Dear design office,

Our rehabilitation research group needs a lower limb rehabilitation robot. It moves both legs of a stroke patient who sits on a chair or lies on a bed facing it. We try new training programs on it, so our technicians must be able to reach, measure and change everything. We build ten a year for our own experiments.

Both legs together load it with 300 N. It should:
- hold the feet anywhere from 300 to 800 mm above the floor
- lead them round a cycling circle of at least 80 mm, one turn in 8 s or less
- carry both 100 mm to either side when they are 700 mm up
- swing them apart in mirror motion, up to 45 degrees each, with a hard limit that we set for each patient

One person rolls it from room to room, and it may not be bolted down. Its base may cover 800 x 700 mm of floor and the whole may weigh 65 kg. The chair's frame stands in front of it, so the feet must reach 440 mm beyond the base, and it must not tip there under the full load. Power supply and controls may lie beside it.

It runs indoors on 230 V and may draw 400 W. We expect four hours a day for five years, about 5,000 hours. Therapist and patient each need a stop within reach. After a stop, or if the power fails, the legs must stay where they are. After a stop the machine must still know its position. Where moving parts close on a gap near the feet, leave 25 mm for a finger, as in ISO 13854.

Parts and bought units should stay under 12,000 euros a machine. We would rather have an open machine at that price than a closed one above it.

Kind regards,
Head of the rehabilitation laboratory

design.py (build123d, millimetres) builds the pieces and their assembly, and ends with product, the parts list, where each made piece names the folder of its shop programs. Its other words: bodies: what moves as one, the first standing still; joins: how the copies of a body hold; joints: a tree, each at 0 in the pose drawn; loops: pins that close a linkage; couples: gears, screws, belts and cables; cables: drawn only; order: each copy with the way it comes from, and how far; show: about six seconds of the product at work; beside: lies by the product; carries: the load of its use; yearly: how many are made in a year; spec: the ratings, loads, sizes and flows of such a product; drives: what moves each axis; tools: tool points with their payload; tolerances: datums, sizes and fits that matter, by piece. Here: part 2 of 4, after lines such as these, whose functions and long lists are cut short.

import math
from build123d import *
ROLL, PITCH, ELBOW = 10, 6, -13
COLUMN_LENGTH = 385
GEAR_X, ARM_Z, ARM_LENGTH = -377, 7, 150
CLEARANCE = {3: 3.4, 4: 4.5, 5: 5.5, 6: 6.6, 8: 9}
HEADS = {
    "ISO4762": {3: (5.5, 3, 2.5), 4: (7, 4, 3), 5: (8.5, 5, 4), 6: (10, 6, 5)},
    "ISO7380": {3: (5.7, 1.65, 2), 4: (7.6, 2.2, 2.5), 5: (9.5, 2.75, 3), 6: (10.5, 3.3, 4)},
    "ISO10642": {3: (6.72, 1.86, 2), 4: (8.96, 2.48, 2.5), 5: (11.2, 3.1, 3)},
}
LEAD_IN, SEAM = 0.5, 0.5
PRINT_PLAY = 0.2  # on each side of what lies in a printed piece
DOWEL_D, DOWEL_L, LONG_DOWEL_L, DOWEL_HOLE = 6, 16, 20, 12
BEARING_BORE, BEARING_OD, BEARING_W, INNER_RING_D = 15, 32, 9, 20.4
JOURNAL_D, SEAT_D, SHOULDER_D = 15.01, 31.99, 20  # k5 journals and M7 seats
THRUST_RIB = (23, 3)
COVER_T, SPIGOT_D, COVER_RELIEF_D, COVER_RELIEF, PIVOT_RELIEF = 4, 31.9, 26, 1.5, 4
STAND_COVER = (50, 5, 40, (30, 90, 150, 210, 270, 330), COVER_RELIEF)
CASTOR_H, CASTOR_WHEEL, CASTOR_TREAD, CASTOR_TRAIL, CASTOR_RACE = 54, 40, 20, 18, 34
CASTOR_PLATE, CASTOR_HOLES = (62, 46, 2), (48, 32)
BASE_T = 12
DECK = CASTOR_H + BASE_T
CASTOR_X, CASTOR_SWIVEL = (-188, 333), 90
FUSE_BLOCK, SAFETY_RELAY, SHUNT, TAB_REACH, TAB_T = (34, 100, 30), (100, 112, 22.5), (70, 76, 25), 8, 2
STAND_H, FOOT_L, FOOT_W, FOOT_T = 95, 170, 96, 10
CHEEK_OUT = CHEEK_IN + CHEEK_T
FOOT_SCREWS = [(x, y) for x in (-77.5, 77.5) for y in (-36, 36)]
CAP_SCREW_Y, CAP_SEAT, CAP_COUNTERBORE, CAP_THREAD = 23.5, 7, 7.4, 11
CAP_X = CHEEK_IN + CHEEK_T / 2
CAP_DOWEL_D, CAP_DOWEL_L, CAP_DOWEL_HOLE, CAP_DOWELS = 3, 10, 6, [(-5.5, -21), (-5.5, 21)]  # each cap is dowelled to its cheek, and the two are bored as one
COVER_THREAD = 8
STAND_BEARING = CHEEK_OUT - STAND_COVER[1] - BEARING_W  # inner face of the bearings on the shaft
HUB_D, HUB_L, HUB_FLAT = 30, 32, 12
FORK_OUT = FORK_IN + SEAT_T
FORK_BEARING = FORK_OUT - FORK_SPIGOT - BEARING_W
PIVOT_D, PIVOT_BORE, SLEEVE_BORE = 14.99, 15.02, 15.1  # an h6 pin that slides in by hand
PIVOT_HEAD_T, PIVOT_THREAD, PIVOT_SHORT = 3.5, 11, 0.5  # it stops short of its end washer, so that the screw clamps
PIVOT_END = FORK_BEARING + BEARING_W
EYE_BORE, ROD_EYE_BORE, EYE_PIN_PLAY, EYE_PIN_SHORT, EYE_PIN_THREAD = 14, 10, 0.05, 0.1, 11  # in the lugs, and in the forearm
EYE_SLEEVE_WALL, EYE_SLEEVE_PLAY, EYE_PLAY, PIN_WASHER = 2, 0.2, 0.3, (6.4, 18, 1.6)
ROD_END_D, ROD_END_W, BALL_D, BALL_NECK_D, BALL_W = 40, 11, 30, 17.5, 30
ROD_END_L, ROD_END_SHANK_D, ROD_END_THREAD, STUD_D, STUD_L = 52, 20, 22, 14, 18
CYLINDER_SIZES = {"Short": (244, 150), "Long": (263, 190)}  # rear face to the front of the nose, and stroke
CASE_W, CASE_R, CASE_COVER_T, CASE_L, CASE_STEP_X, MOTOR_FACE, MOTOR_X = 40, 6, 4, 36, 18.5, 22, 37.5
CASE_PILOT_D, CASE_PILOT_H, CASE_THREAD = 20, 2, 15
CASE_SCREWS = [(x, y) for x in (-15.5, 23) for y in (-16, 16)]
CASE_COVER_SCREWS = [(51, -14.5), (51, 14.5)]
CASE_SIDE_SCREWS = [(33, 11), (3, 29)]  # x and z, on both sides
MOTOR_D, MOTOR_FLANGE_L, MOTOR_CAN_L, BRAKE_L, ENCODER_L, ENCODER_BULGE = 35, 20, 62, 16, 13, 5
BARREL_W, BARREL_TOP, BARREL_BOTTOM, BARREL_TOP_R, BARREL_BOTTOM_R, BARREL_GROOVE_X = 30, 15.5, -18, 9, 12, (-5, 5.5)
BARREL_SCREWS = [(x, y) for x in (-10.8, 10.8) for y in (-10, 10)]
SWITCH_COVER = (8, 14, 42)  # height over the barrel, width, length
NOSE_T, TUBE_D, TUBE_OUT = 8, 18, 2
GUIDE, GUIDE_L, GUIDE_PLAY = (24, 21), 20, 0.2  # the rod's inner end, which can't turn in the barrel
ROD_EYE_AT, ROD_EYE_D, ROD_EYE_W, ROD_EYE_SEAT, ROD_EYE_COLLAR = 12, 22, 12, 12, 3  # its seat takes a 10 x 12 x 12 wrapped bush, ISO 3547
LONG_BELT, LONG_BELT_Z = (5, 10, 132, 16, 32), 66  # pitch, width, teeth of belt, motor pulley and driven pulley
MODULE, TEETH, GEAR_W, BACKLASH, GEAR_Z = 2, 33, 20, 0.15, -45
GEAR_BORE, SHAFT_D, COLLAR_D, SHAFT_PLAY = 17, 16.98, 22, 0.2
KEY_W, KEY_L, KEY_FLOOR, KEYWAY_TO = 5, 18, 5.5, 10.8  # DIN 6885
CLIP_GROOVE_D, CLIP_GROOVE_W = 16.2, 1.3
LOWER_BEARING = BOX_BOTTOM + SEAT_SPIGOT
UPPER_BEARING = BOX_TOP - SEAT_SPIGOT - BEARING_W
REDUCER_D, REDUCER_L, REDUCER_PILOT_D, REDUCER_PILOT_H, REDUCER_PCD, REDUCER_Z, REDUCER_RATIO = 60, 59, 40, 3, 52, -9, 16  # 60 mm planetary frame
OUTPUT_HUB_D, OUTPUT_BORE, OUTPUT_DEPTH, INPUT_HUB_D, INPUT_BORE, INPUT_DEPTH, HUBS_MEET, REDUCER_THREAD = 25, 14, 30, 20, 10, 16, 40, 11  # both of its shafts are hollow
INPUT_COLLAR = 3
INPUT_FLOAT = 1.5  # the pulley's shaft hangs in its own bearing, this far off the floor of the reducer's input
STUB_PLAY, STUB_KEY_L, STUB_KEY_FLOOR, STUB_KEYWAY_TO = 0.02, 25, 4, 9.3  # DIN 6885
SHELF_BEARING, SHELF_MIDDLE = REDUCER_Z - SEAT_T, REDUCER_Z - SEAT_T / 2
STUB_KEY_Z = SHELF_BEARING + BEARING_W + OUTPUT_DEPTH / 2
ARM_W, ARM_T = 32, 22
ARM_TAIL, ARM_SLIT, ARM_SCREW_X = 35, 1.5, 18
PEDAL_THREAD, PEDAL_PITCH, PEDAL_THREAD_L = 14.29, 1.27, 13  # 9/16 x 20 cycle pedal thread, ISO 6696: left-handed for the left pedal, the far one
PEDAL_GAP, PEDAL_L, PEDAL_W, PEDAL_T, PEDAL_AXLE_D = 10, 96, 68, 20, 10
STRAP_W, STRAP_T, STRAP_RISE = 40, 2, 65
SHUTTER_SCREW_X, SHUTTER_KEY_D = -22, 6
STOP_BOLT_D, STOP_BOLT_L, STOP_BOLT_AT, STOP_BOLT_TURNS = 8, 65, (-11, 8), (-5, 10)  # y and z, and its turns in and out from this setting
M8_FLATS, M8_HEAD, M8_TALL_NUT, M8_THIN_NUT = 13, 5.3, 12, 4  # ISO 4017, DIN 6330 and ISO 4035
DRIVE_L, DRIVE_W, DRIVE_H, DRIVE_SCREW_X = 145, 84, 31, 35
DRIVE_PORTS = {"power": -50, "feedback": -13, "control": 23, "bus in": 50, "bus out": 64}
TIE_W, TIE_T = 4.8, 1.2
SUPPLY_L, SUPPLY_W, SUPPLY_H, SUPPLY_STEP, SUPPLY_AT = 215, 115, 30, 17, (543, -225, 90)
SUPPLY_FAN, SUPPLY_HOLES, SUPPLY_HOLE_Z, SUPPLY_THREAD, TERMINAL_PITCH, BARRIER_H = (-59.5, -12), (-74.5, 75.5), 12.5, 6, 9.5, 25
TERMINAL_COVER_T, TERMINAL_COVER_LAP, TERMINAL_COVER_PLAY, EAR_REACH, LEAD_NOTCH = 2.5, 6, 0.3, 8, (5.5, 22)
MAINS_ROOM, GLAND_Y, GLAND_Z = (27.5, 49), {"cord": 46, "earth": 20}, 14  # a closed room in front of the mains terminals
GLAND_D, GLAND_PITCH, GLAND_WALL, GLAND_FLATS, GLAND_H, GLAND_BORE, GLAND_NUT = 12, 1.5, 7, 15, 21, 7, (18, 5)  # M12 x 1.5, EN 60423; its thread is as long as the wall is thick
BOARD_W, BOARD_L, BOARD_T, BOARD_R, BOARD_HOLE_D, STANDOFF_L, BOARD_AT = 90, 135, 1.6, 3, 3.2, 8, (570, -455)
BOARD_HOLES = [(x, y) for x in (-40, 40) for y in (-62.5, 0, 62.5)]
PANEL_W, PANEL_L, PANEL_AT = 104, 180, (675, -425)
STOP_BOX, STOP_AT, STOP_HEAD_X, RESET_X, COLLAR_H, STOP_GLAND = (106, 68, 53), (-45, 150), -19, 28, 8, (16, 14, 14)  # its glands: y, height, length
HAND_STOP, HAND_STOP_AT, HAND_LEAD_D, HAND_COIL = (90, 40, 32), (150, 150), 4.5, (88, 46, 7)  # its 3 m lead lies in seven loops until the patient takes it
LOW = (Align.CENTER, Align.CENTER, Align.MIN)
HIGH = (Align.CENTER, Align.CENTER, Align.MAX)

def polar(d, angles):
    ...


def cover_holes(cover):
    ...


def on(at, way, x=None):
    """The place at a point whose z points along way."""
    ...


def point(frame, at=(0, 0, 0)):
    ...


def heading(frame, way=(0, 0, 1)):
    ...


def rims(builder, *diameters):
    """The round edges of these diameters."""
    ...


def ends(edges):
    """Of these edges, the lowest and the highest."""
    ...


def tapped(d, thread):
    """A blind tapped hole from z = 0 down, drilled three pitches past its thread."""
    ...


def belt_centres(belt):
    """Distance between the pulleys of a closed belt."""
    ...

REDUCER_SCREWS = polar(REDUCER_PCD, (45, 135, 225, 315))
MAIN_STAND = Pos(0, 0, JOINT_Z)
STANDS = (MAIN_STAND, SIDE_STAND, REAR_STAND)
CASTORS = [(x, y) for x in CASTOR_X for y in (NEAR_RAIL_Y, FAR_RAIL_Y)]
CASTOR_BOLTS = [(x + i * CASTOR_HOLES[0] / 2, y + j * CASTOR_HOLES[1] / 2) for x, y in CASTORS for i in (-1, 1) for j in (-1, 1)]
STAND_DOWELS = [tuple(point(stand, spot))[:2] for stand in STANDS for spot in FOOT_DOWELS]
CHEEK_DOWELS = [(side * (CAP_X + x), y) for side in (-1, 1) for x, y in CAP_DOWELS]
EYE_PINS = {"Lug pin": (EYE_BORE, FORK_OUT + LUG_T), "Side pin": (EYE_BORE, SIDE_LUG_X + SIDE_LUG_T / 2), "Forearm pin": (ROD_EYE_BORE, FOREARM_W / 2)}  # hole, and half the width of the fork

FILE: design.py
def make_gear():
    """A tooth and the keyway point along x."""
    pitch = MODULE * TEETH / 2
    base, tip, root = pitch * math.cos(math.radians(20)), pitch + MODULE, pitch - 1.25 * MODULE
    involute = lambda r: math.sqrt((r / base) ** 2 - 1) - math.acos(base / r)
    half = lambda r: (math.pi * MODULE / 2 - BACKLASH) / (2 * pitch) + involute(pitch) - involute(max(r, base))
    flank = [root] + [base + (tip - base) * k / 4 for k in range(5)]
    spot = lambda r, turn: (r * math.cos(turn), r * math.sin(turn))
    with BuildPart() as gear:
        with BuildSketch():
            with BuildLine():
                for tooth in range(TEETH):
                    middle, step = 2 * math.pi * tooth / TEETH, 2 * math.pi / TEETH
                    for side in (-1, 1):
                        points = [spot(r, middle + side * half(r)) for r in flank]
                        Line(*points[:2])
                        Spline(*points[1:])
                    ThreePointArc(spot(tip, middle - half(tip)), spot(tip, middle), spot(tip, middle + half(tip)))
                    ThreePointArc(spot(root, middle + half(root)), spot(root, middle + step / 2), spot(root, middle + step - half(root)))
            make_face()
        extrude(amount=GEAR_W)
        Hole(GEAR_BORE / 2)
        chamfer(rims(gear, GEAR_BORE), LEAD_IN)
        Box(KEYWAY_TO, KEY_W, GEAR_W, align=(Align.MIN, Align.CENTER, Align.MIN), mode=Mode.SUBTRACT)
    return gear.part


def geared_shaft(rounds, keyways):
    """A shaft from its lower journal up, at the heights of the gearbox. Rounds are diameter, foot and top; keyways face x, and are floor, middle and length."""
    with BuildPart() as shaft:
        for d, low, high in rounds:
            with Locations((0, 0, low)):
                Cylinder(d / 2, high - low, align=LOW)
        chamfer(ends(shaft.edges().filter_by(GeomType.CIRCLE)), LEAD_IN)
        chamfer(rims(shaft, SHAFT_D).sort_by(Axis.Z)[0], 0.3)
        with BuildSketch(Plane.XZ):  # circlip groove under the gear
            with Locations((CLIP_GROOVE_D / 2, GEAR_Z)):
                Rectangle(2, CLIP_GROOVE_W, align=(Align.MIN, Align.MAX))
        revolve(axis=Axis.Z, mode=Mode.SUBTRACT)
        for floor, middle, length in [(KEY_FLOOR, GEAR_Z + GEAR_W / 2, KEY_L), *keyways]:
            with BuildSketch(Plane.YZ.offset(floor)):
                with Locations((0, middle)):
                    SlotOverall(length, KEY_W, rotation=90)
            extrude(amount=KEY_W, mode=Mode.SUBTRACT)
    return shaft.part


def make_gear_shaft():
    """For both arms and the idler."""
    rounds = [(JOURNAL_D, LOWER_BEARING + SHAFT_PLAY, UPPER_BEARING + BEARING_W - SHAFT_PLAY), (SHAFT_D, LOWER_BEARING + BEARING_W, UPPER_BEARING), (COLLAR_D, GEAR_Z + GEAR_W, ARM_Z - ARM_T / 2)]
    with BuildPart() as shaft:
        add(geared_shaft(rounds, [(KEY_FLOOR, ARM_Z, KEY_L)]))
        chamfer(rims(shaft, SHAFT_D).sort_by(Axis.Z)[-1], 0.3)
    return shaft.part


def make_input_shaft():
    """It has a bearing on each side of its gear, so that the reducer on its stub takes torque only. It slides into the lower one, and an end screw clamps that: no press bears on the reducer."""
    foot, seat, stub = LOWER_BEARING + PIVOT_SHORT, LOWER_BEARING + BEARING_W, SHELF_BEARING + BEARING_W
    rounds = [(PIVOT_D, foot, seat), (SHAFT_D, seat, GEAR_Z + GEAR_W), (SHOULDER_D, GEAR_Z + GEAR_W, SHELF_BEARING), (JOURNAL_D, SHELF_BEARING, stub - LEAD_IN), (OUTPUT_BORE - STUB_PLAY, stub - LEAD_IN, stub + OUTPUT_DEPTH)]
    with BuildPart() as shaft:
        add(geared_shaft(rounds, [(STUB_KEY_FLOOR, STUB_KEY_Z, STUB_KEY_L)]))
        with Locations((0, 0, stub)):  # lead-in from the stub to the upper journal
            Cone(JOURNAL_D / 2, (OUTPUT_BORE - STUB_PLAY) / 2, LEAD_IN, align=HIGH)
        with Locations(on((0, 0, foot), (0, 0, -1))):
            add(tapped(5, PIVOT_THREAD), mode=Mode.SUBTRACT)
    return shaft.part


def make_pulley_shaft():
    """From the reducer's input up to the top plate's bearing, with a flat for both reducer and pulley. Heights are those of the gearbox."""
    foot, shoulder = REDUCER_Z + REDUCER_L - INPUT_DEPTH + INPUT_FLOAT, LONG_BELT_Z + sum(pulley_rims(LONG_BELT))
    with BuildPart() as shaft:
        for d, low, high in ((INPUT_BORE - STUB_PLAY, foot, shoulder), (SHOULDER_D, shoulder, UPPER_BEARING), (JOURNAL_D, UPPER_BEARING, UPPER_BEARING + BEARING_W - SHAFT_PLAY)):
            with Locations((0, 0, low)):
                Cylinder(d / 2, high - low, align=LOW)
        chamfer(ends(shaft.edges().filter_by(GeomType.CIRCLE)), LEAD_IN)
        with Locations((SHAFT_FLAT * INPUT_BORE - STUB_PLAY, 0, foot)):
            Box(INPUT_BORE, INPUT_BORE, shoulder - foot, align=(Align.MIN, Align.CENTER, Align.MIN), mode=Mode.SUBTRACT)
    return shaft.part


def make_pedal_arm():
    with BuildPart() as arm:
        with BuildSketch(Plane.XZ):
            with Locations((-ARM_LENGTH, 0)):
                Circle(ARM_T / 2)
                Rectangle(ARM_LENGTH + ARM_TAIL, ARM_T, align=(Align.MIN, Align.CENTER))
                Circle(PEDAL_THREAD / 2, mode=Mode.SUBTRACT)
        extrude(amount=ARM_W / 2, both=True)
        with BuildSketch():  # the tail is round about the shaft
            Rectangle(ARM_TAIL, ARM_W, align=(Align.MIN, Align.CENTER))
            Circle(ARM_TAIL, mode=Mode.SUBTRACT)
        extrude(amount=ARM_T, both=True, mode=Mode.SUBTRACT)
        Hole(GEAR_BORE / 2)
        chamfer(rims(arm, GEAR_BORE), LEAD_IN)
        Box(KEY_W, KEYWAY_TO, ARM_T, align=(Align.CENTER, Align.MIN, Align.CENTER), mode=Mode.SUBTRACT)
        Box(ARM_TAIL, ARM_SLIT, ARM_T, align=(Align.MIN, Align.CENTER, Align.CENTER), mode=Mode.SUBTRACT)  # clamp slit
        with Locations(on((ARM_SCREW_X, 0, 0), (0, 1, 0))):
            Cylinder(CLEARANCE[5] / 2, ARM_W, align=LOW, mode=Mode.SUBTRACT)
            Cylinder(5 / 2, ARM_W, align=HIGH, mode=Mode.SUBTRACT)
        with Locations(on((ARM_SCREW_X, ARM_W / 2, 0), (0, 1, 0))):
            Cylinder(9.5 / 2, 5.5, align=HIGH, mode=Mode.SUBTRACT)
        with Locations(on((SHUTTER_SCREW_X, 0, -ARM_T / 2), (0, 0, -1))):
            add(tapped(3, COVER_THREAD), mode=Mode.SUBTRACT)
    return arm.part


def make_left_pedal_arm():
    """The same arm, tapped left-hand."""
    return make_pedal_arm()


def make_controller_board():
    with BuildPart() as board:
        with BuildSketch():
            RectangleRounded(BOARD_W, BOARD_L, BOARD_R)
            with Locations(*BOARD_HOLES):
                Circle(BOARD_HOLE_D / 2, mode=Mode.SUBTRACT)
        extrude(amount=BOARD_T)
    return board.part


# Standard parts


def make_screw(standard, d, length):
    across, high, key = HEADS[standard][d]
    with BuildPart() as screw:
        Cylinder(d / 2, length, align=HIGH)
        chamfer(screw.edges().sort_by(Axis.Z)[0], min(0.12 * d, 0.6))
        if standard == "ISO4762":
            Cylinder(across / 2, high, align=LOW)
            chamfer(screw.edges().sort_by(Axis.Z)[-1], 0.1 * d)
        elif standard == "ISO7380":
            with BuildSketch(Plane.XZ):
                with BuildLine():
                    Polyline((0.7 * key, high), (0, high), (0, 0), (across / 2, 0), (across / 2, 0.15 * high))
                    RadiusArc((0.7 * key, high), (across / 2, 0.15 * high), 0.7 * across)
                make_face()
            revolve(axis=Axis.Z)
        else:
            Cone(d / 2, across / 2, high, align=HIGH)
        with BuildSketch(Plane.XY.offset(0 if standard == "ISO10642" else high)):
            RegularPolygon(key / 2, 6, major_radius=False)
        extrude(amount=-0.6 * high, mode=Mode.SUBTRACT)
    return screw.part


def hexagon(flats, bore, height):
    with BuildPart() as nut:
        with BuildSketch():
            RegularPolygon(flats / 2, 6, major_radius=False)
            Circle(bore / 2, mode=Mode.SUBTRACT)
        extrude(amount=height)
    return nut.part


def make_stop_bolt():
    with BuildPart() as bolt:
        Cylinder(STOP_BOLT_D / 2, STOP_BOLT_L, align=HIGH)
        chamfer(bolt.edges().sort_by(Axis.Z)[0], 0.6)
        with BuildSketch():
            RegularPolygon(M8_FLATS / 2, 6, major_radius=False)
        extrude(amount=M8_HEAD)
    return bolt.part


def make_lock_nut():
    with BuildPart() as nut:
        add(hexagon(10, 6, 5.2))
        with Locations((0, 0, 5.2)):  # crown over the nylon ring
            Cone(4.7, 4, 1.8, align=LOW)
        Hole(3)
    return nut.part


def make_standoff():
    with BuildPart() as standoff:
        Cylinder(3.245, STANDOFF_L, align=LOW)
        chamfer(rims(standoff, 6.49), 0.44)
        with BuildSketch():
            RegularPolygon(5.5 / 2, 6, major_radius=False, rotation=30)
        extrude(amount=STANDOFF_L, mode=Mode.INTERSECT)
        Hole(3 / 2)
    return standoff.part


def make_spring_washer():
    with BuildPart() as washer:
        add(ring(4.6, 7.6, 0.9))
        with Locations((3.8, 0, 0.45)):
            Box(3.8, 0.3, 3.6, rotation=(30, 0, 0), mode=Mode.SUBTRACT)
    return washer.part


def ring(bore, d, height):
    with BuildPart() as part:
        Cylinder(d / 2, height, align=LOW)
        Hole(bore / 2)
    return part.part


def rod(d, length, align=LOW):
    with BuildPart() as part:
        Cylinder(d / 2, length, align=align)
        chamfer(rims(part, d), min(0.1 * d, 0.6))
    return part.part


def outer_ring(bore, d, width):
    with BuildPart() as part:
        Cylinder(d / 2, width, align=LOW)
        chamfer(rims(part, d), 0.3)
        Hole(bore / 2)
    return part.part


def make_roll_bearing_inner():
    with BuildPart() as inner:
        add(ring(BEARING_BORE, INNER_RING_D, BEARING_W))
        add(ring(BEARING_BORE, *THRUST_RIB))
    return inner.part


def make_roll_bearing_outer():
    with BuildPart() as outer:
        add(outer_ring(INNER_RING_D + 0.4, BEARING_OD, BEARING_W))
        Cylinder(THRUST_RIB[0] / 2 + 0.2, THRUST_RIB[1] + 0.02, align=LOW, mode=Mode.SUBTRACT)
    return outer.part


def parallel_key(length):
    with BuildPart() as key:
        with BuildSketch():
            SlotOverall(length, KEY_W)
        extrude(amount=KEY_W)
        chamfer(ends(key.edges()), 0.3)
    return key.part


def make_circlip():
    inner = CLIP_GROOVE_D / 2
    with BuildPart() as clip:
        with BuildSketch():
            with Locations((0, 0.5)):
                Circle(inner + 1.8)
            with Locations((0, -0.6 * inner)):
                Rectangle(10, inner, align=(Align.CENTER, Align.MAX))
            Circle(inner + 3.8, mode=Mode.INTERSECT)
            Circle(inner, mode=Mode.SUBTRACT)
            Rectangle(3.3, 2 * inner, align=(Align.CENTER, Align.MAX), mode=Mode.SUBTRACT)
            with Locations((-3.3, -9.6), (3.3, -9.6)):
                Circle(0.85, mode=Mode.SUBTRACT)
        extrude(amount=1)
    return clip.part


# Belts and pulleys. A tooth form: back and land from the pitch line, tooth depth, its half widths at tip and root
TOOTH_FORM = (0.9, 0.6, 1.2, 1.25, 1.8)
PULLEY_HUB_L = 6
SHAFT_FLAT = 0.4  # from a motor shaft's axis to its flat, as a part of its diameter


def belt_runs(belt):
    pitch, _, _, small, large = belt
    r1, r2, centres = small * pitch / (2 * math.pi), large * pitch / (2 * math.pi), belt_centres(belt)
    lean = math.asin((r1 - r2) / centres)
    return r1, r2, centres, lean, centres * math.cos(lean)


def groove_phases(belt):
    """Where a belt's teeth lie on its small and its large pulley, in degrees."""
    r1, r2, _, lean, run = belt_runs(belt)
    return [math.degrees(math.pi / 2 - lean + turn) for turn in (belt[0] / 2 / r1, (run - belt[0] / 2) / r2)]


def timing_belt(belt):
    """Round the small pulley on the origin and the large one along x."""
    pitch, width, teeth = belt[:3]
    back, land, depth, tip, root = TOOTH_FORM
    r1, r2, centres, lean, run = belt_runs(belt)

    def along(s, h):
        for middle, r, start, arc in ((0, r1, math.pi / 2 - lean, math.pi - 2 * lean), (centres, r2, lean - math.pi / 2, math.pi + 2 * lean)):
            if s < run:
                return middle + (r + h) * math.cos(start) + s * math.sin(start), (r + h) * math.sin(start) - s * math.cos(start)
            s, r = s - run, r1 + r2 - r
            if s < r * arc:
                return centres - middle + (r + h) * math.cos(start - s / r), (r + h) * math.sin(start - s / r)
            s -= r * arc

    inside = [along((k + 0.5) * pitch + u, -land - h) for k in range(teeth) for u, h in ((-root, 0), (-tip, depth), (tip, depth), (root, 0))]
    (x1, y1), (x2, y2) = along(0, back), along(run, back)
    with BuildPart() as loop:
        with BuildSketch():
            with BuildLine():
                Line((x1, y1), (x2, y2))
                ThreePointArc((x2, y2), (centres + r2 + back, 0), (x2, -y2))
                Line((x2, -y2), (x1, -y1))
                ThreePointArc((x1, -y1), (-r1 - back, 0), (x1, y1))
            make_face()
            Polygon(*inside[::-1], align=None, mode=Mode.SUBTRACT)
        extrude(amount=width / 2, both=True)
    return loop.part


def toothed_rim(belt, teeth, phase=0):
    pitch = belt[0]
    _, land, depth, tip, root = TOOTH_FORM
    radius = teeth * pitch / (2 * math.pi) - land
    with BuildSketch() as rim:
        Circle(radius)
        with PolarLocations(radius, teeth, start_angle=phase):
            Polygon((0.1, root + 0.1), (-depth - 0.1, tip + 0.05), (-depth - 0.1, -tip - 0.05), (0.1, -root - 0.1), align=None, mode=Mode.SUBTRACT)
    return rim.sketch


def pulley_rims(belt):
    """Half the width between a pulley's flanges, and their thickness."""
    return belt[1] / 2 + 0.1 * belt[0] + 0.3, 0.2 * belt[0] + 0.3


def set_screw_z(belt):
    return round(-sum(pulley_rims(belt)) - PULLEY_HUB_L / 2, 2)


def flanged_pulley(belt, teeth, bore, flange, hub, set_screw, phase=0):
    """The belt runs on z = 0 and the hub lies below, with a set screw along x."""
    face, rim = pulley_rims(belt)
    with BuildPart() as pulley:
        extrude(toothed_rim(belt, teeth, phase), amount=face, both=True)
        with Locations((0, 0, face), (0, 0, -face - rim)):
            Cylinder(flange / 2, rim, align=LOW)
        with Locations((0, 0, -face - rim)):
            Cylinder(hub / 2, PULLEY_HUB_L, align=HIGH)
        with BuildSketch():
            Circle(bore / 2)
            with Locations((SHAFT_FLAT * bore, 0)):  # flat in the bore
                Rectangle(bore, bore, align=(Align.MIN, Align.CENTER), mode=Mode.SUBTRACT)
        extrude(amount=2 * PULLEY_HUB_L + face, both=True, mode=Mode.SUBTRACT)
        with Locations(on((0, 0, set_screw_z(belt)), (1, 0, 0))):
            Cylinder(set_screw / 2, hub, align=LOW, mode=Mode.SUBTRACT)
    return pulley.part


# The electric cylinders. Gears, ball screw, thrust bearings, buffers and switches are inside, and not drawn


def case_outline():
    with BuildSketch() as outline:
        with Locations((MOTOR_X / 2, 0)):
            RectangleRounded(MOTOR_X + CASE_W, CASE_W, CASE_R)
    return outline.sketch


def barrel_outline():
    with BuildSketch() as outline:
        with Locations((BARREL_BOTTOM, 0)):
            Rectangle(BARREL_TOP - BARREL_BOTTOM, BARREL_W, align=(Align.MIN, Align.CENTER))
        fillet(outline.vertices().group_by(Axis.X)[-1], BARREL_TOP_R)
        fillet(outline.vertices().group_by(Axis.X)[0], BARREL_BOTTOM_R)
    return outline.sketch

def barrel(size, stroke):
    """With the gear case, the motor's flange and the cover of the limit switches."""
    high, wide, long = SWITCH_COVER
    with BuildPart() as body:
        extrude(case_outline(), amount=CASE_L)
        with Locations((CASE_STEP_X, 0, MOTOR_FACE)):
            Box(2 * CASE_W, CASE_W, CASE_L, align=(Align.MIN, Align.CENTER, Align.MIN), mode=Mode.SUBTRACT)
        with BuildSketch(Plane.XY.offset(CASE_COVER_T)):  # seam of the rear cover
            add(case_outline())
            offset(amount=-SEAM, mode=Mode.SUBTRACT)
        extrude(amount=SEAM, mode=Mode.SUBTRACT)
        Cylinder(CASE_PILOT_D / 2 - 0.05, CASE_PILOT_H, align=HIGH)
        with Locations((MOTOR_X, 0, MOTOR_FACE)):
            Cylinder(MOTOR_D / 2 - 0.5, MOTOR_FLANGE_L, align=LOW)
        with BuildSketch(Plane.XY.offset(CASE_L)):
            add(barrel_outline())
            with Locations(*[(x, side * BARREL_W / 2) for x in BARREL_GROOVE_X for side in (-1, 1)]):
                Circle(SEAM, mode=Mode.SUBTRACT)
        extrude(amount=size - NOSE_T - CASE_L)
        with BuildSketch(Plane.XZ):
            with Locations((BARREL_BOTTOM, CASE_L)):
                Polygon((2, 0), (2, long), (-high / 2, long - high / 2), (-high, long / 2), (-high, 0), align=None)
        extrude(amount=wide / 2, both=True)
        screw_heads = [on((x, y, 0), (0, 0, -1)) for x, y in CASE_COVER_SCREWS] + [on((MOTOR_X, 0, MOTOR_FACE + MOTOR_FLANGE_L / 2), (x, y, 0)) * Pos(0, 0, MOTOR_D / 2 - 1.5) for x, y in polar(2, (60, 120, 240, 300))]
        screw_heads += [on((x, side * CASE_W / 2, z), (0, side, 0)) for x, z in CASE_SIDE_SCREWS for side in (-1, 1)]
        with Locations(*screw_heads):
            add(screw_head(), mode=Mode.SUBTRACT)
        with BuildSketch(Plane.XY.offset(size - NOSE_T)):
            SlotOverall(*GUIDE)
        extrude(amount=-stroke - GUIDE_L, mode=Mode.SUBTRACT)
        with Locations(*CASE_SCREWS):
            Cylinder(4 / 2, CASE_THREAD, align=LOW, mode=Mode.SUBTRACT)
    return body.part


def screw_head():
    """What is cut from a bought unit's face, z = 0, to show a flush M3 screw."""
    across, _, key = HEADS["ISO4762"][3]
    with BuildPart() as cut:
        Cylinder(across / 2 + SEAM, 2)
        Cylinder(across / 2, 1, align=HIGH, mode=Mode.SUBTRACT)
        with BuildSketch():
            RegularPolygon(key / 2, 6, major_radius=False)
        extrude(amount=-1.5)
    return cut.part


def make_nose():
    """Front bush and wiper, with the heads of its four screws."""
    with BuildPart() as nose:
        extrude(barrel_outline(), amount=NOSE_T)
        Hole((TUBE_D + GUIDE_PLAY) / 2)
        with Locations(*[(x, y, NOSE_T) for x, y in BARREL_SCREWS]):
            add(make_screw("ISO7380", 3, 4))
    return nose.part


def make_cylinder_motor():
    """Can, brake and encoder, from the flange up."""
    with BuildPart() as motor:
        for d, low, length in ((MOTOR_D, 0, MOTOR_CAN_L), (MOTOR_D - 1, MOTOR_CAN_L, BRAKE_L)):
            with Locations((0, 0, low)):
                add(rod(d, length))
        with BuildSketch(Plane.XY.offset(MOTOR_CAN_L + BRAKE_L)):
            with Locations((ENCODER_BULGE / 2, 0)):
                SlotCenterToCenter(ENCODER_BULGE, MOTOR_D - 3)
        extrude(amount=ENCODER_L)
        chamfer(motor.edges().group_by(Axis.Z)[-1], 1)
    return motor.part


def push_tube(stroke):
    """The rod, from its shoulder on z = 0 down."""
    length = TUBE_OUT + NOSE_T + stroke
    with BuildPart() as tube:
        Cylinder(TUBE_D / 2, length, align=HIGH)
        with BuildSketch(Plane.XY.offset(-length)):
            SlotOverall(*[size - GUIDE_PLAY for size in GUIDE])
        extrude(amount=-GUIDE_L)
    return tube.part


def make_short_tube():
    with BuildPart() as tube:
        add(push_tube(CYLINDER_SIZES["Short"][1]))
        Cylinder(STUD_D / 2, STUD_L, align=LOW)
        chamfer(tube.edges().sort_by(Axis.Z)[-1], 1)
    return tube.part


def make_long_tube():
    with BuildPart() as tube:
        add(push_tube(CYLINDER_SIZES["Long"][1]))
        Cylinder(TUBE_D / 2, ROD_EYE_COLLAR, align=LOW)
        with BuildSketch(Plane.XZ):
            with Locations((0, ROD_EYE_AT)):
                Circle(ROD_EYE_D / 2)
                Circle(ROD_EYE_SEAT / 2, mode=Mode.SUBTRACT)
        extrude(amount=ROD_EYE_W / 2, both=True)
        chamfer(rims(tube, ROD_EYE_SEAT), LEAD_IN)
    return tube.part


# The gear motor


def motor_face(d, length, pilot, shaft, screws, size):
    """Front of a motor: its face on z = 0, the body below, a pilot and four tapped holes."""
    with BuildPart() as front:
        Cylinder(d / 2, length, align=HIGH)
        chamfer(rims(front, d), LEAD_IN)
        Cylinder(pilot / 2, 2, align=LOW)
        with Locations((0, 0, -10)):
            Cylinder(shaft / 2 + 0.05, 12, align=LOW, mode=Mode.SUBTRACT)
        with Locations(*screws):
            Cylinder(size / 2, 2 * size + 1, align=HIGH, mode=Mode.SUBTRACT)
    return front.part


def motor_shaft(d, length):
    with BuildPart() as shaft:
        with Locations((0, 0, -10)):
            Cylinder(d / 2, length + 10, align=LOW)
        with Locations((SHAFT_FLAT * d, 0, 2.5)):  # flat for the pulley
            Box(d, d, length, align=(Align.MIN, Align.CENTER, Align.MIN), mode=Mode.SUBTRACT)
    return shaft.part


def encoder(d, length):
    """An optical encoder whose plug housing stands out along x."""
    with BuildPart() as cap:
        with BuildSketch():
            Circle(d / 2)
            RectangleRounded(d / 2 + 10, d - 6, 2, align=(Align.MIN, Align.CENTER))
        extrude(amount=-length)
        chamfer(cap.edges().group_by(Axis.Z)[0], 1)
    return cap.part


# The reducer: its face lies on z = 0, the output points down and the input up


def make_reducer_case():
    with BuildPart() as case:
        Cylinder(REDUCER_D / 2, REDUCER_L, align=LOW)
        chamfer(rims(case, REDUCER_D), LEAD_IN)
        Cylinder(REDUCER_PILOT_D / 2 - 0.01, REDUCER_PILOT_H, align=HIGH)
        with Locations((0, 0, HUBS_MEET + 0.3 + INPUT_COLLAR)):
            Cylinder(OUTPUT_HUB_D / 2 + 0.05, REDUCER_L, align=HIGH, mode=Mode.SUBTRACT)
        Hole(INPUT_HUB_D / 2 + 0.05)
        with Locations(*REDUCER_SCREWS):
            Cylinder(5 / 2, REDUCER_THREAD, align=LOW, mode=Mode.SUBTRACT)
    return case.part


def make_reducer_output():
    """A hub whose keyway faces x."""
    mouth = LEAD_IN - REDUCER_PILOT_H
    with BuildPart() as hub:
        with Locations((0, 0, mouth)):
            Cylinder(OUTPUT_HUB_D / 2, HUBS_MEET - 0.2 - mouth, align=LOW)
            Cylinder(OUTPUT_BORE / 2, OUTPUT_DEPTH + 1, align=LOW, mode=Mode.SUBTRACT)
            Box(STUB_KEYWAY_TO, KEY_W, OUTPUT_DEPTH, align=(Align.MIN, Align.CENTER, Align.MIN), mode=Mode.SUBTRACT)
    return hub.part


def make_reducer_input():
    """A hub whose bore has a flat toward x."""
    with BuildPart() as hub:
        with Locations((0, 0, REDUCER_L)):
            Cylinder(INPUT_HUB_D / 2, REDUCER_L - HUBS_MEET - 0.2, align=HIGH)
        with Locations((0, 0, HUBS_MEET + 0.2)):
            Cylinder(OUTPUT_HUB_D / 2, INPUT_COLLAR, align=LOW)
        with BuildSketch(Plane.XY.offset(REDUCER_L)):
            Circle(INPUT_BORE / 2)
            with Locations((SHAFT_FLAT * INPUT_BORE, 0)):
                Rectangle(INPUT_BORE, INPUT_BORE, align=(Align.MIN, Align.CENTER), mode=Mode.SUBTRACT)
        extrude(amount=-INPUT_DEPTH, mode=Mode.SUBTRACT)
    return hub.part


# Rod ends


def make_rod_end():
    """The ball's centre is the origin, its bore runs along y, the shank points down."""
    with BuildPart() as eye:
        Cylinder(ROD_END_D / 2, ROD_END_W, rotation=(90, 0, 0))
        chamfer(rims(eye, ROD_END_D), 2.5)
        with BuildSketch(Plane.XZ):
            Polygon((0, -ROD_END_L), (ROD_END_SHANK_D / 2, -ROD_END_L), (ROD_END_SHANK_D / 2, -28), (ROD_END_W / 2 - 0.5, -BALL_D / 2 - 1), (0, -BALL_D / 2 - 1), align=None)
        revolve(axis=Axis.Z)
        Sphere(BALL_D / 2 + 0.03, rotation=(90, 0, 0), mode=Mode.SUBTRACT)
        with Locations((0, 0, -ROD_END_L)):
            Cylinder(STUD_D / 2, ROD_END_THREAD, align=LOW, mode=Mode.SUBTRACT)
            with GridLocations(0, ROD_END_SHANK_D + 2, 1, 2):  # spanner flats
                Box(ROD_END_SHANK_D, 4, 8, align=LOW, mode=Mode.SUBTRACT)
    return eye.part


def make_rod_end_ball():
    with BuildPart() as ball:
        Sphere(BALL_D / 2)
        Cylinder(BALL_NECK_D / 2, BALL_W)
        Hole(EYE_BORE / 2)
    return ball.part


# Pedals: the spindle's collar lies on z = 0 and the pedal above it; the foot presses along x


def make_pedal_spindle():
    with BuildPart() as spindle:
        Cylinder(PEDAL_THREAD / 2, PEDAL_THREAD_L, align=HIGH)
        with BuildSketch():
            Circle(9)
            Rectangle(15, 20, mode=Mode.INTERSECT)
        extrude(amount=PEDAL_GAP - 0.3)
        Cylinder(PEDAL_AXLE_D / 2, PEDAL_GAP + PEDAL_L - 12, align=LOW)
    return spindle.part


def make_pedal():
    waist, middle = 14, PEDAL_GAP + PEDAL_L / 2
    with BuildPart() as pedal:
        with BuildSketch(Plane.YZ) as frame:
            with Locations((0, middle)):
                Rectangle(PEDAL_W, PEDAL_L)
                chamfer(frame.vertices(), waist)
                with GridLocations(PEDAL_W / 2 + 2, PEDAL_L / 2 - 10, 2, 2):
                    RectangleRounded(PEDAL_W / 2 - 16, PEDAL_L / 2 - 18, 5, mode=Mode.SUBTRACT)
        extrude(amount=PEDAL_T / 2, both=True)
        with Locations(*[(x, y, middle + z) for x in (-PEDAL_T / 2, PEDAL_T / 2) for y in (-PEDAL_W / 2 + 3.5, PEDAL_W / 2 - 3.5) for z in (-28, 0, 28)]):  # studs
            Cylinder(2, 3, rotation=(0, 90, 0))
        with Locations((0, 0, PEDAL_GAP)):
            Cylinder(PEDAL_AXLE_D / 2 + 0.05, PEDAL_L - 11.7, align=LOW, mode=Mode.SUBTRACT)
    return pedal.part


def make_strap():
    """A loop of webbing round the pedal and the shoe."""
    with BuildPart() as strap:
        with BuildSketch(Plane.XZ):
            with Locations((PEDAL_T / 2, PEDAL_GAP + PEDAL_L / 2)):
                Rectangle(PEDAL_T + STRAP_RISE, PEDAL_L, align=(Align.MAX, Align.CENTER))
        extrude(amount=STRAP_W / 2, both=True)
        fillet(strap.edges().filter_by(Axis.Y).group_by(Axis.X)[0], 0.45 * PEDAL_L)
        offset(amount=STRAP_T, openings=strap.faces().filter_by(Axis.Y))
        with Locations((0, 0, PEDAL_GAP)):  # eyelet round the spindle
            Cylinder(PEDAL_T / 2 - 0.5, 3 * STRAP_T, mode=Mode.SUBTRACT)
    return strap.part


# Castors: the plate's top is z = 0 and the wheel trails along -x


def make_castor_plate():
    with BuildPart() as plate:
        with BuildSketch():
            RectangleRounded(*CASTOR_PLATE[:2], 5)
            with GridLocations(*CASTOR_HOLES, 2, 2):
                Circle(3.2, mode=Mode.SUBTRACT)
        extrude(amount=-CASTOR_PLATE[2])
        Cylinder(CASTOR_RACE / 2, 5, align=HIGH)
        Cylinder(4, 11, align=HIGH)  # king pin, riveted under the fork
        with Locations((0, 0, -11)):
            Cylinder(6, 1.5, align=HIGH)
    return plate.part


CASTOR_AXLE = (-CASTOR_TRAIL, 0, CASTOR_WHEEL / 2 - CASTOR_H)


def make_castor_fork():
    with BuildPart() as fork:
        with BuildSketch(Plane.XZ):
            Polygon((12, -9), (-CASTOR_TRAIL - 10, -9), (-CASTOR_TRAIL - 7, CASTOR_AXLE[2]), (-CASTOR_TRAIL + 5, CASTOR_AXLE[2] - 5), (12, -16), align=None)
            with Locations(CASTOR_AXLE[::2]):
                Circle(7.5)
        extrude(amount=CASTOR_TREAD / 2 + 4, both=True)
        with Locations((0, 0, -10.9)):
            Box(4 * CASTOR_WHEEL, CASTOR_TREAD + 4, CASTOR_H, align=HIGH, mode=Mode.SUBTRACT)
        with Locations((0, 0, -5.1)):
            Cylinder(CASTOR_RACE / 2, 5, align=HIGH)
        with BuildSketch(Plane.XZ):  # brake pedal
            Polygon((-CASTOR_TRAIL - 8, -9), (-CASTOR_TRAIL - 22, -17), (-CASTOR_TRAIL - 36, -14), (-CASTOR_TRAIL - 36, -16), (-CASTOR_TRAIL - 22, -19), (-CASTOR_TRAIL - 8, -11), align=None)
        extrude(amount=CASTOR_TREAD / 2, both=True)
        Hole(4.1)
        with Locations(CASTOR_AXLE):
            Cylinder(3, CASTOR_TREAD + 12, rotation=(90, 0, 0))
    return fork.part


def make_castor_wheel():
    with BuildPart() as wheel:
        with Locations(on(CASTOR_AXLE, (0, 1, 0))):
            Cylinder(CASTOR_WHEEL / 2, CASTOR_TREAD)
            fillet(wheel.edges().filter_by(GeomType.CIRCLE), 3)
            Cylinder(6, CASTOR_TREAD + 3.6)
            Hole(3.1)
    return wheel.part


# Electrics

PLUG_SIZES = {"power": (32, 9), "feedback": (17, 8), "control": (25, 8), "bus in": (11.6, 8), "bus out": (11.6, 8)}
PLUG_LENGTH = {"power": 14, "feedback": 40, "control": 40, "bus in": 24, "bus out": 24}
SOCKET_DEPTH, PORT_Z, PLUG_GRIP = 7, 15, 0.04


def make_servo_drive():
    """Stands on z = 0 with its sockets toward -y."""
    with BuildPart() as drive:
        Box(DRIVE_L, DRIVE_W, DRIVE_H, align=LOW)
        fillet(drive.edges().filter_by(Axis.X).group_by(Axis.Z)[-1], 2.5)
        for port, x in DRIVE_PORTS.items():
            with Locations((x, -DRIVE_W / 2, PORT_Z)):
                Box(PLUG_SIZES[port][0], 2 * SOCKET_DEPTH, PLUG_SIZES[port][1], mode=Mode.SUBTRACT)
        with Locations((-DRIVE_L / 2, 14, 19), (DRIVE_L / 2, 14, 19)):  # vents
            with GridLocations(0, 6.5, 1, 7):
                Box(5, 2.5, 15, mode=Mode.SUBTRACT)
        with Locations((-DRIVE_L / 2, -24, 18), (DRIVE_L / 2, -24, 18)):  # windows of the address switch and the service socket
            Box(6, 11, 11, mode=Mode.SUBTRACT)
        with Locations((0, DRIVE_W / 2, 19)):  # serial socket
            Box(12, 2 * SOCKET_DEPTH, 10, mode=Mode.SUBTRACT)
        with Locations(on((-52, DRIVE_W / 2, 22), (0, 1, 0))):  # status lamp
            Cylinder(2, 1, align=LOW)
        with BuildSketch(Plane.XY.offset(3)):  # seam between the cover and its cooling plate
            Rectangle(DRIVE_L, DRIVE_W)
            offset(amount=-SEAM, mode=Mode.SUBTRACT)
        extrude(amount=SEAM, mode=Mode.SUBTRACT)
        with GridLocations(2 * DRIVE_SCREW_X, 0, 2, 1):
            Cylinder(2, 6, align=LOW, mode=Mode.SUBTRACT)
    return drive.part


def plug(port, width, height, neck=0):
    """A keyed plug whose nose lies below z = 0 in its socket; a hood narrows to its cable."""
    with BuildPart() as hood:
        Box(PLUG_SIZES[port][0], PLUG_SIZES[port][1] + PLUG_GRIP, SOCKET_DEPTH, align=HIGH)
        with BuildSketch(Plane.XZ) as outline:
            Rectangle(width, PLUG_LENGTH[port], align=(Align.CENTER, Align.MIN))
            if neck:
                chamfer(outline.vertices().group_by(Axis.Y)[-1], (width - neck) / 2)
        extrude(amount=height / 2, both=True)
    return hood.part


def cable_tie(length):
    """Round a drive and the rail under it."""
    with BuildPart() as tie:
        with BuildSketch(Plane.YZ):
            RectangleRounded(length + 2 * TIE_T, DRIVE_H + BASE_T + 2 * TIE_T, TIE_T)
            Rectangle(length, DRIVE_H + BASE_T, mode=Mode.SUBTRACT)
        extrude(amount=TIE_W / 2, both=True)
        with Locations((0, -length / 2 - TIE_T, 8)):
            Box(TIE_W + 3, 5, 8, align=(Align.CENTER, Align.MAX, Align.CENTER))
    return tie.part


TERMINALS = {name: (SUPPLY_L / 2 - SUPPLY_STEP / 2, 50 - TERMINAL_PITCH * k, SUPPLY_H - 11) for k, name in enumerate(("L", "N", "PE", "0 V a", "0 V b", "0 V c", "24 V a", "24 V b", "24 V c"))}


def make_power_supply():
    """Stands on z = 0 with its terminals at +x, and its mains terminals and voltage switch toward +y."""
    side, end = SUPPLY_W / 2, SUPPLY_L / 2
    with BuildPart() as supply:
        with Locations((-SUPPLY_STEP / 2, 0, 0)):
            Box(SUPPLY_L - SUPPLY_STEP, SUPPLY_W, SUPPLY_H, align=LOW)
        Box(SUPPLY_L, SUPPLY_W, 1.5, align=LOW)
        with Locations((0, side, 0)):  # the side wall runs on past the terminals
            Box(SUPPLY_L, 1.2, SUPPLY_H - 3, align=(Align.CENTER, Align.MAX, Align.MIN))
        with Locations(*[(x, y, 0) for x, y, _ in TERMINALS.values()]):
            Box(SUPPLY_STEP, TERMINAL_PITCH, SUPPLY_H - 13, align=LOW)
            Cylinder(3.3, SUPPLY_H - 10.5, align=LOW)
            with GridLocations(0, TERMINAL_PITCH, 1, 2):
                Box(SUPPLY_STEP, 1.5, BARRIER_H, align=LOW)
        with BuildSketch(Plane.XY.offset(SUPPLY_H)):
            with Locations(SUPPLY_FAN):  # fan grille
                for r in (29, 21.5, 14):
                    Circle(r)
                    Circle(r - 5, mode=Mode.SUBTRACT)
                Rectangle(60, 3, rotation=45, mode=Mode.SUBTRACT)
                Rectangle(3, 60, rotation=45, mode=Mode.SUBTRACT)
            with Locations((end - 38, 0)):  # vents
                with GridLocations(9, 50, 3, 2):
                    SlotOverall(34, 4, rotation=90)
        extrude(amount=-3, mode=Mode.SUBTRACT)
        with Locations(*[(x, y, SUPPLY_H / 2 - 2) for x in (38.5, 47.5, 91.5, 99.5) for y in (-side, side) if y > 0 or x < end - SUPPLY_STEP]):  # side vents
            Box(3.5, 2.4, 18, mode=Mode.SUBTRACT)
        with Locations(*[on((x, y, SUPPLY_HOLE_Z), (0, y, 0)) for x in SUPPLY_HOLES for y in (-side, side)]):  # M4 fixing holes, each between two small slots
            Cylinder(4 / 2, SUPPLY_THREAD, align=HIGH, mode=Mode.SUBTRACT)
            with GridLocations(16, 0, 2, 1):
                Box(2, 5, 2, mode=Mode.SUBTRACT)
        for x, width, height, depth in ((7, 30, 14, 1), (-22, 14, 9, 4)):  # dent over the heat sink's clamp, and the voltage switch's window
            with Locations((x, side, 14)):
                Box(width, 2 * depth, height, mode=Mode.SUBTRACT)
        with Locations((-end, -5, 14)):  # dent in the end
            Box(2, 44, 16, mode=Mode.SUBTRACT)
        with Locations(on((7, side - 1, 18), (0, 1, 0)), on((1 - end, -5, 17), (-1, 0, 0)), *[Pos(*SUPPLY_FAN, SUPPLY_H) * Pos(spot) for spot in polar(70, (135, 315))]):
            add(screw_head(), mode=Mode.SUBTRACT)
        with BuildSketch(Plane.XY.offset(SUPPLY_H - 3)):  # seam of the lid
            with Locations((-SUPPLY_STEP / 2, 0)):
                Rectangle(SUPPLY_L - SUPPLY_STEP, SUPPLY_W)
            offset(amount=-SEAM, mode=Mode.SUBTRACT)
        extrude(amount=SEAM, mode=Mode.SUBTRACT)
    return supply.part


FEEDS = ("24 V a", "0 V c")
GLAND_FACE = SUPPLY_L / 2 + MAINS_ROOM[0] + GLAND_WALL


def make_terminal_cover():
    """Screwed to both sides of the supply. The mains cores lie in a closed room behind the glands; only the 24 V leads have notches."""
    wall, side, end, top = TERMINAL_COVER_T, SUPPLY_W / 2, SUPPLY_L / 2, SUPPLY_H + TERMINAL_COVER_T
    step, ear, parting = end - SUPPLY_STEP, SUPPLY_HOLES[1] - EAR_REACH, TERMINALS["PE"][1] - TERMINAL_PITCH / 2
    with BuildPart() as cover:
        with BuildSketch(Plane.XZ):  # ears, and a roof that laps over the supply's lid
            Polygon((ear, 0), (end + wall, 0), (end + wall, top), (step - TERMINAL_COVER_LAP, top), (ear, top / 2), align=None)
        extrude(amount=side + wall, both=True)
        Box(SUPPLY_L, SUPPLY_W, SUPPLY_H, align=LOW, mode=Mode.SUBTRACT)
        with Locations((step + TERMINAL_COVER_PLAY, -side, SUPPLY_H)):  # a bar that comes down to the barriers between the terminals
            Box(SUPPLY_STEP, SUPPLY_W - wall, SUPPLY_H - BARRIER_H - TERMINAL_COVER_PLAY, align=(Align.MIN, Align.MIN, Align.MAX))
        with Locations((GLAND_FACE, side + wall, 0)):
            Box(GLAND_FACE - end, MAINS_ROOM[1] + 2 * wall, top, align=(Align.MAX, Align.MAX, Align.MIN))
        with Locations((end + MAINS_ROOM[0], side, wall)):  # the room, which opens on L, N and PE alone
            for length, width in ((MAINS_ROOM[0] - wall, MAINS_ROOM[1]), (MAINS_ROOM[0], side - parting)):
                Box(length, width, SUPPLY_H - wall, align=(Align.MAX, Align.MAX, Align.MIN), mode=Mode.SUBTRACT)
        with BuildSketch(Plane.YZ.offset(GLAND_FACE - GLAND_WALL)):  # pockets that keep the glands' nuts from turning
            with Locations(*[(y, GLAND_Z) for y in GLAND_Y.values()]):
                RegularPolygon(GLAND_NUT[0] / 2 + PRINT_PLAY, 6, major_radius=False, rotation=30)
        extrude(amount=GLAND_NUT[1], mode=Mode.SUBTRACT)
        with Locations(*[on((GLAND_FACE, y, GLAND_Z), (1, 0, 0)) for y in GLAND_Y.values()]):
            Cylinder(GLAND_D / 2 + PRINT_PLAY, GLAND_WALL, align=HIGH, mode=Mode.SUBTRACT)
        with Locations(*[(end, TERMINALS[name][1], 0) for name in FEEDS]):
            Box(2 * wall, *LEAD_NOTCH, align=LOW, mode=Mode.SUBTRACT)
        with Locations((SUPPLY_HOLES[1], 0, SUPPLY_HOLE_Z)):
            Cylinder(CLEARANCE[4] / 2, 2 * SUPPLY_W, rotation=(90, 0, 0), mode=Mode.SUBTRACT)
    return cover.part


def make_cable_gland():
    """Its thread points down from z = 0, and its dome nut is tightened."""
    with BuildPart() as gland:
        Cylinder(GLAND_D / 2, GLAND_WALL, align=HIGH)
        Cylinder(GLAND_FLATS / 2 - SEAM, GLAND_H, align=LOW)
        fillet(gland.edges().sort_by(Axis.Z)[-1], 3)
        for low, height in ((0, 5), (6, 7.5)):  # the hexagons of body and dome nut
            with Locations((0, 0, low)):
                add(hexagon(GLAND_FLATS, GLAND_BORE, height))
        Hole(GLAND_BORE / 2)
    return gland.part


def hanging_case(size):
    """A case on z = 0, with a screw tab at each end."""
    with BuildPart() as case:
        Box(*size, align=LOW)
        fillet(case.edges().filter_by(Axis.Z), 2)
        with BuildSketch():
            SlotCenterToCenter(size[1] + 2 * TAB_REACH, 15, rotation=90)
            with GridLocations(0, size[1] + 2 * TAB_REACH, 1, 2):
                Circle(CLEARANCE[4] / 2, mode=Mode.SUBTRACT)
        extrude(amount=TAB_T)
    return case.part


FUSE_WAYS = {name: 15 * (2.5 - k) for k, name in enumerate(("controller", "relay", "shunt", "rear", "side", "elbow"))}  # y of each
FUSE_ROWS = {"24 V": 10, "0 V": 22}
RELAY_PORTS = {"24 V": ((0, -1), -32), "0 V": ((0, -1), -22), "stop": ((0, -1), 24), "rear": ((-1, 0), -40), "elbow": ((-1, 0), -20), "side": ((-1, 0), 40), "controller": ((1, 0), 44)}  # the way its face looks, and the place along it
SHUNT_PORTS = {"24 V": 6, "0 V": -6}
TERMINAL_DEPTH = 3


def make_fuse_block():
    """Its fuses pull out toward +x; each way has a fused terminal and a 0 V terminal on the other side."""
    with BuildPart() as block:
        add(hanging_case(FUSE_BLOCK))
        with Locations(*[(FUSE_BLOCK[0] / 2, y, FUSE_BLOCK[2] / 2) for y in FUSE_WAYS.values()]):
            Box(14, 5, 19)
        with Locations(*[(-FUSE_BLOCK[0] / 2, y, z) for y in FUSE_WAYS.values() for z in FUSE_ROWS.values()]):
            Box(2 * TERMINAL_DEPTH, 7, 7, mode=Mode.SUBTRACT)
    return block.part


def make_safety_relay():
    with BuildPart() as relay:
        add(hanging_case(SAFETY_RELAY))
        with Locations(*[relay_port(name) for name in RELAY_PORTS]):
            Box(8, 8, 2 * TERMINAL_DEPTH, mode=Mode.SUBTRACT)
    return relay.part


def relay_port(name):
    way, along = RELAY_PORTS[name]
    return on((way[0] * SAFETY_RELAY[0] / 2 + along * abs(way[1]), way[1] * SAFETY_RELAY[1] / 2 + along * abs(way[0]), SAFETY_RELAY[2] / 2 + 1), (*way, 0))


def shunt_port(name):
    return on((SHUNT[0] / 2, SHUNT_PORTS[name], SHUNT[2] / 2), (1, 0, 0))


def make_shunt_regulator():
    """Its resistor lies in its sole, and gives its heat to the base plate."""
    with BuildPart() as shunt:
        add(hanging_case(SHUNT))
        with Locations(*[shunt_port(name) for name in SHUNT_PORTS]):
            Box(8, 8, 2 * TERMINAL_DEPTH, mode=Mode.SUBTRACT)
    return shunt.part


CORD_D, CLIP_BORE, CLIP_T, CLIP_REACH = 6.6, 6, 1.2, 11.5  # the clip's bore is under the cord's size, and squeezes its sheath


def make_cord_clip():
    """A P-clip closed by its screw on the origin; the cord runs along y."""
    with BuildPart() as clip:
        with BuildSketch(Plane.XZ):
            with Locations((-CLIP_REACH, 0)):
                Rectangle(CLIP_REACH + 5, 2 * CLIP_T + 0.2, align=(Align.MIN, Align.MIN))
            with Locations((-CLIP_REACH, CLIP_BORE / 2 + CLIP_T)):
                Circle(CLIP_BORE / 2 + CLIP_T)
                Circle(CLIP_BORE / 2, mode=Mode.SUBTRACT)
        extrude(amount=5, both=True)
        Hole(2.2)
    return clip.part


def make_touch_panel():
    """A bare display module: board, and the frame round its glass."""
    with BuildPart() as panel:
        with BuildSketch():
            RectangleRounded(PANEL_W, PANEL_L, 3)
            with GridLocations(PANEL_W - 7, PANEL_L - 7, 2, 2):
                Circle(1.6, mode=Mode.SUBTRACT)
        extrude(amount=3)
        Box(PANEL_W - 4, PANEL_L - 15, 9, align=LOW)
        with Locations((0, 0, 8)):
            Box(PANEL_W - 13, PANEL_L - 24, 1, align=LOW, mode=Mode.SUBTRACT)
    return panel.part


def make_touch_glass():
    with BuildPart() as glass:
        with Locations((0, 0, 8)):
            Box(PANEL_W - 13, PANEL_L - 24, 1, align=LOW)
    return glass.part


def make_stop_box():
    y, z, length = STOP_GLAND
    with BuildPart() as box:
        with BuildSketch():
            RectangleRounded(*STOP_BOX[:2], 5)
        extrude(amount=STOP_BOX[2])
        fillet(box.edges().group_by(Axis.Z)[-1], 2)
        with Locations((STOP_HEAD_X, 0, STOP_BOX[2]), (RESET_X, 0, STOP_BOX[2])):  # collars of the two buttons
            Cylinder(15, COLLAR_H, align=LOW)
        with Locations(*[on((STOP_BOX[0] / 2, side * y, z), (1, 0, 0)) for side in (-1, 1)]):
            Cylinder(10, length, align=LOW)
    return box.part


def make_hand_stop():
    """A grip that the patient holds, with its gland toward +x."""
    with BuildPart() as grip:
        Box(*HAND_STOP, align=LOW)
        fillet(grip.edges(), 8)
        with Locations((STOP_HEAD_X, 0, HAND_STOP[2])):
            Cylinder(11, COLLAR_H, align=LOW)
        with Locations(on((HAND_STOP[0] / 2, 0, HAND_STOP[2] / 2), (1, 0, 0))):
            Cylinder(7, STOP_GLAND[2], align=LOW)
    return grip.part


def mushroom(d):
    with BuildPart() as head:
        Cylinder(0.225 * d, d / 4, align=LOW)
        with Locations((0, 0, d / 4)):
            Cylinder(d / 2, 0.45 * d, align=LOW)
        fillet(head.edges().sort_by(Axis.Z)[-1], 0.225 * d)
    return head.part


def make_mains_plug():
    """Lies on its side with the cord toward +x."""
    with BuildPart() as body:
        with BuildSketch(Plane.XZ):
            Polygon((0, 0), (62, 0), (62, 4.5), (38, 9), (22, 18.5), (0, 18.5), align=None)
        revolve(axis=Axis.X)
        with Locations((-9.5, -9.5, 0), (-9.5, 9.5, 0)):
            Cylinder(2.4, 19, rotation=(0, 90, 0))
    return body.part


def make_earth_lug():
    with BuildPart() as lug:
        with BuildSketch():
            Circle(4)
            Rectangle(8, 3.4, align=(Align.MIN, Align.CENTER))
            Circle(2.15, mode=Mode.SUBTRACT)
        extrude(amount=1.6)
        with Locations(on((7, 0, 2.1), (1, 0, 0))):
            Cylinder(2.1, 7, align=LOW)
    return lug.part


# Where each copy sits, what it moves with, and the order in which it goes in. Screws in pins, gears and pulleys take thread locker

PLACES, BODIES, JOINS, JOINTS, LOOPS, COUPLES, ORDER, SCREWS = {}, {"frame": []}, [], [], [], [], [], {}
CROSS = MAIN_STAND * Rot(ROLL, 0, 0)
COLUMN = CROSS * Rot(0, PITCH, 0)
FOREARM = COLUMN * Pos(0, 0, COLUMN_LENGTH) * Rot(0, ELBOW, 0)
UP, DOWN = (0, 0, 1), (0, 0, -1)


def fit(piece, body, place):
    PLACES.setdefault(piece, []).append(place)
    BODIES.setdefault(body, []).append(f"{piece}-{len(PLACES[piece])}")
    return BODIES[body][-1]


def step(steps, copies, way=UP, travel=40):
    steps.append({"put": list(copies), "from": [round(v, 6) for v in way], "travel": travel})
    return copies


def put(steps, piece, body, *places, way=UP, travel=40):
    """Copies that go in at one step; way is in the frame of the first."""
    names = step(steps, [fit(piece, body, place) for place in places], heading(places[0], way), travel)
    return names if len(names) > 1 else names[0]


def put_group(steps, name, own, way, travel):
    steps.append({"group": name, "steps": own})
    step(steps, ["@" + name], way, travel)


def screw_in(steps, standard, d, length, body, frame, spots=((0, 0),), room=3):
    piece = f"{dict(ISO4762='Cap', ISO7380='Button', ISO10642='Sunk')[standard]} screw M{d}x{length}"
    SCREWS[piece] = (standard, d, length)
    return put(steps, piece, body, *[frame * Pos(spot) for spot in spots], travel=length + room)


def joint(name, kind, on_body, moves, frame, way=UP, at=(0, 0, 0), **more):
    JOINTS.append({"name": name, "type": kind, "on": on_body, "moves": moves, "at": list(point(frame, at)), "axis": list(heading(frame, way)), **more})


def fit_bearing(steps, place, turning, housing, shaft=None, seat=None, kind="Bearing", travel=25):
    """Pressed on its shaft unless a screw clamps it there, and into its seat unless a cap closes on it."""
    rings = step(steps, [fit(f"{kind} inner", turning, place), fit(f"{kind} outer", housing, place)], heading(place), travel)
    JOINS.extend([ring, other, "press"] for ring, other in zip(rings, (shaft, seat)) if other)


def fit_cover(steps, piece, sizes, body, place):
    put(steps, piece, body, place, travel=15)
    screw_in(steps, "ISO10642", 3, 10, body, place * Pos(0, 0, COVER_T), cover_holes(sizes))


def fit_pivot(steps, axis, body, fork, fork_body, seats, cover, sizes, sleeves=False):
    """A pin slid in along z through both bearings of a fork. Its end screw clamps their inner rings and all between them."""
    for side, seat in zip((1, -1), seats):
        end = axis * on((0, 0, 0), (0, 0, side))
        if sleeves:
            put(steps, "Cross sleeve", body, end * Pos(0, 0, HUB_FLAT), travel=45)
        fit_bearing(steps, end * Pos(0, 0, FORK_BEARING), body, fork_body, seat=seat)
        if side > 0:
            put(steps, "Pivot pin", body, end * Pos(0, 0, PIVOT_END), travel=105)
        else:
            put(steps, "End washer", body, end * Pos(0, 0, PIVOT_END), travel=10)
            screw_in(steps, "ISO10642", 5, 12, body, end * Pos(0, 0, PIVOT_END + PIVOT_HEAD_T))
    for side in (1, -1):
        fit_cover(steps, cover, sizes, fork_body, fork * on((0, 0, side * FORK_OUT), (0, 0, side)))


def fit_cross(steps, cross, body, fork, fork_body, seats, cover, sizes, way, bearing="Bearing"):
    """A cross in its fork. In both frames z runs along the pin; in the cross's, x runs along the shaft."""
    shaft = fit("Cross shaft", body, cross * on((0, 0, 0), (1, 0, 0), UP))
    step(steps, [shaft], way, 90)
    fit_pivot(steps, cross, body, fork, fork_body, seats, cover, sizes, sleeves=True)
    for side in (1, -1):
        fit_bearing(steps, cross * on((side * STAND_BEARING, 0, 0), (side, 0, 0)), body, "frame", shaft, kind=bearing)


def close_stand(stand, shims=False):
    for turn in (0, 180):
        side = stand * Rot(0, 0, turn)
        cap = side * Pos(CAP_X, 0, 0)
        put(ORDER, "Stand cap", "frame", cap, travel=35)  # the one that was bored on this cheek
        screw_in(ORDER, "ISO4762", 4, 16, "frame", cap * Pos(0, 0, CAP_SEAT), [(0, -CAP_SCREW_Y), (0, CAP_SCREW_Y)], room=30)
        if shims:  # chosen so that the covers just preload the pair
            put(ORDER, "Shim", "frame", side * on((STAND_BEARING + BEARING_W, 0, 0), (1, 0, 0)), travel=15)
        fit_cover(ORDER, "Stand cover", STAND_COVER, "frame", side * on((CHEEK_OUT, 0, 0), (1, 0, 0)))


def fit_eye_pin(piece, body, place, sleeves=None, eye=0, way=UP, travel=45):
    """A pin along z through a fork, with a sleeve on each side of the eye."""
    for side in (1, -1) if sleeves else ():
        step(ORDER, [fit(sleeves, body, place * on((0, 0, side * eye / 2), (0, 0, side)))], way, travel)
    span = EYE_PINS[piece][1]
    put(ORDER, piece, body, place, travel=2 * span + 5)
    for side in (1, -1):
        end = place * on((0, 0, side * span), (0, 0, side))
        put(ORDER, "Pin washer", body, end, travel=10)
        screw_in(ORDER, "ISO7380", 6, 10, body, end * Pos(0, 0, PIN_WASHER[2]))


CASTOR_JOINTS = []

def fit_base():
    put(ORDER, "Base plate", "frame", Pos(0, 0, CASTOR_H))
    for k, (x, y) in enumerate(CASTORS, 1):
        place = Pos(x, y, CASTOR_H)
        swivel = place * Rot(0, 0, CASTOR_SWIVEL)
        plate, fork, wheel = step(ORDER, [fit("Castor plate", "frame", place), fit("Castor fork", f"castor {k}", swivel), fit("Castor wheel", f"wheel {k}", swivel)], DOWN)
        CASTOR_JOINTS.append({"name": f"castor {k}", "type": "hinge", "on": "frame", "moves": f"castor {k}", "at": [x, y, CASTOR_H], "axis": list(UP), "holds_by": [fork, plate]})
        CASTOR_JOINTS.append({"name": f"wheel {k}", "type": "hinge", "on": f"castor {k}", "moves": f"wheel {k}", "at": list(point(swivel, CASTOR_AXLE)), "axis": list(heading(swivel, (0, 1, 0))), "holds_by": [wheel, fork]})
    screw_in(ORDER, "ISO7380", 6, 25, "frame", Pos(0, 0, CASTOR_H - CASTOR_PLATE[2]) * Rot(180, 0, 0), [(x, -y) for x, y in CASTOR_BOLTS])
    put(ORDER, "Washer M6", "frame", *[Pos(x, y, DECK) for x, y in CASTOR_BOLTS], travel=15)
    put(ORDER, "Lock nut", "frame", *[Pos(x, y, DECK + 1.6) for x, y in CASTOR_BOLTS], travel=15)
    for dowel in put(ORDER, "Dowel", "frame", *[Pos(x, y, DECK - DOWEL_L / 2) for x, y in STAND_DOWELS], travel=20):
        JOINS.append([dowel, "Base plate-1", "press"])
    for stand in STANDS:
        housing = put(ORDER, "Stand", "frame", stand, travel=20)
        for dowel in put(ORDER, "Cap dowel", "frame", *[stand * Pos(x, y, -CAP_DOWEL_L / 2) for x, y in CHEEK_DOWELS], travel=10):
            JOINS.append([dowel, housing, "press"])
        screw_in(ORDER, "ISO4762", 6, 20, "frame", stand * Pos(0, 0, FOOT_T - STAND_H), FOOT_SCREWS)
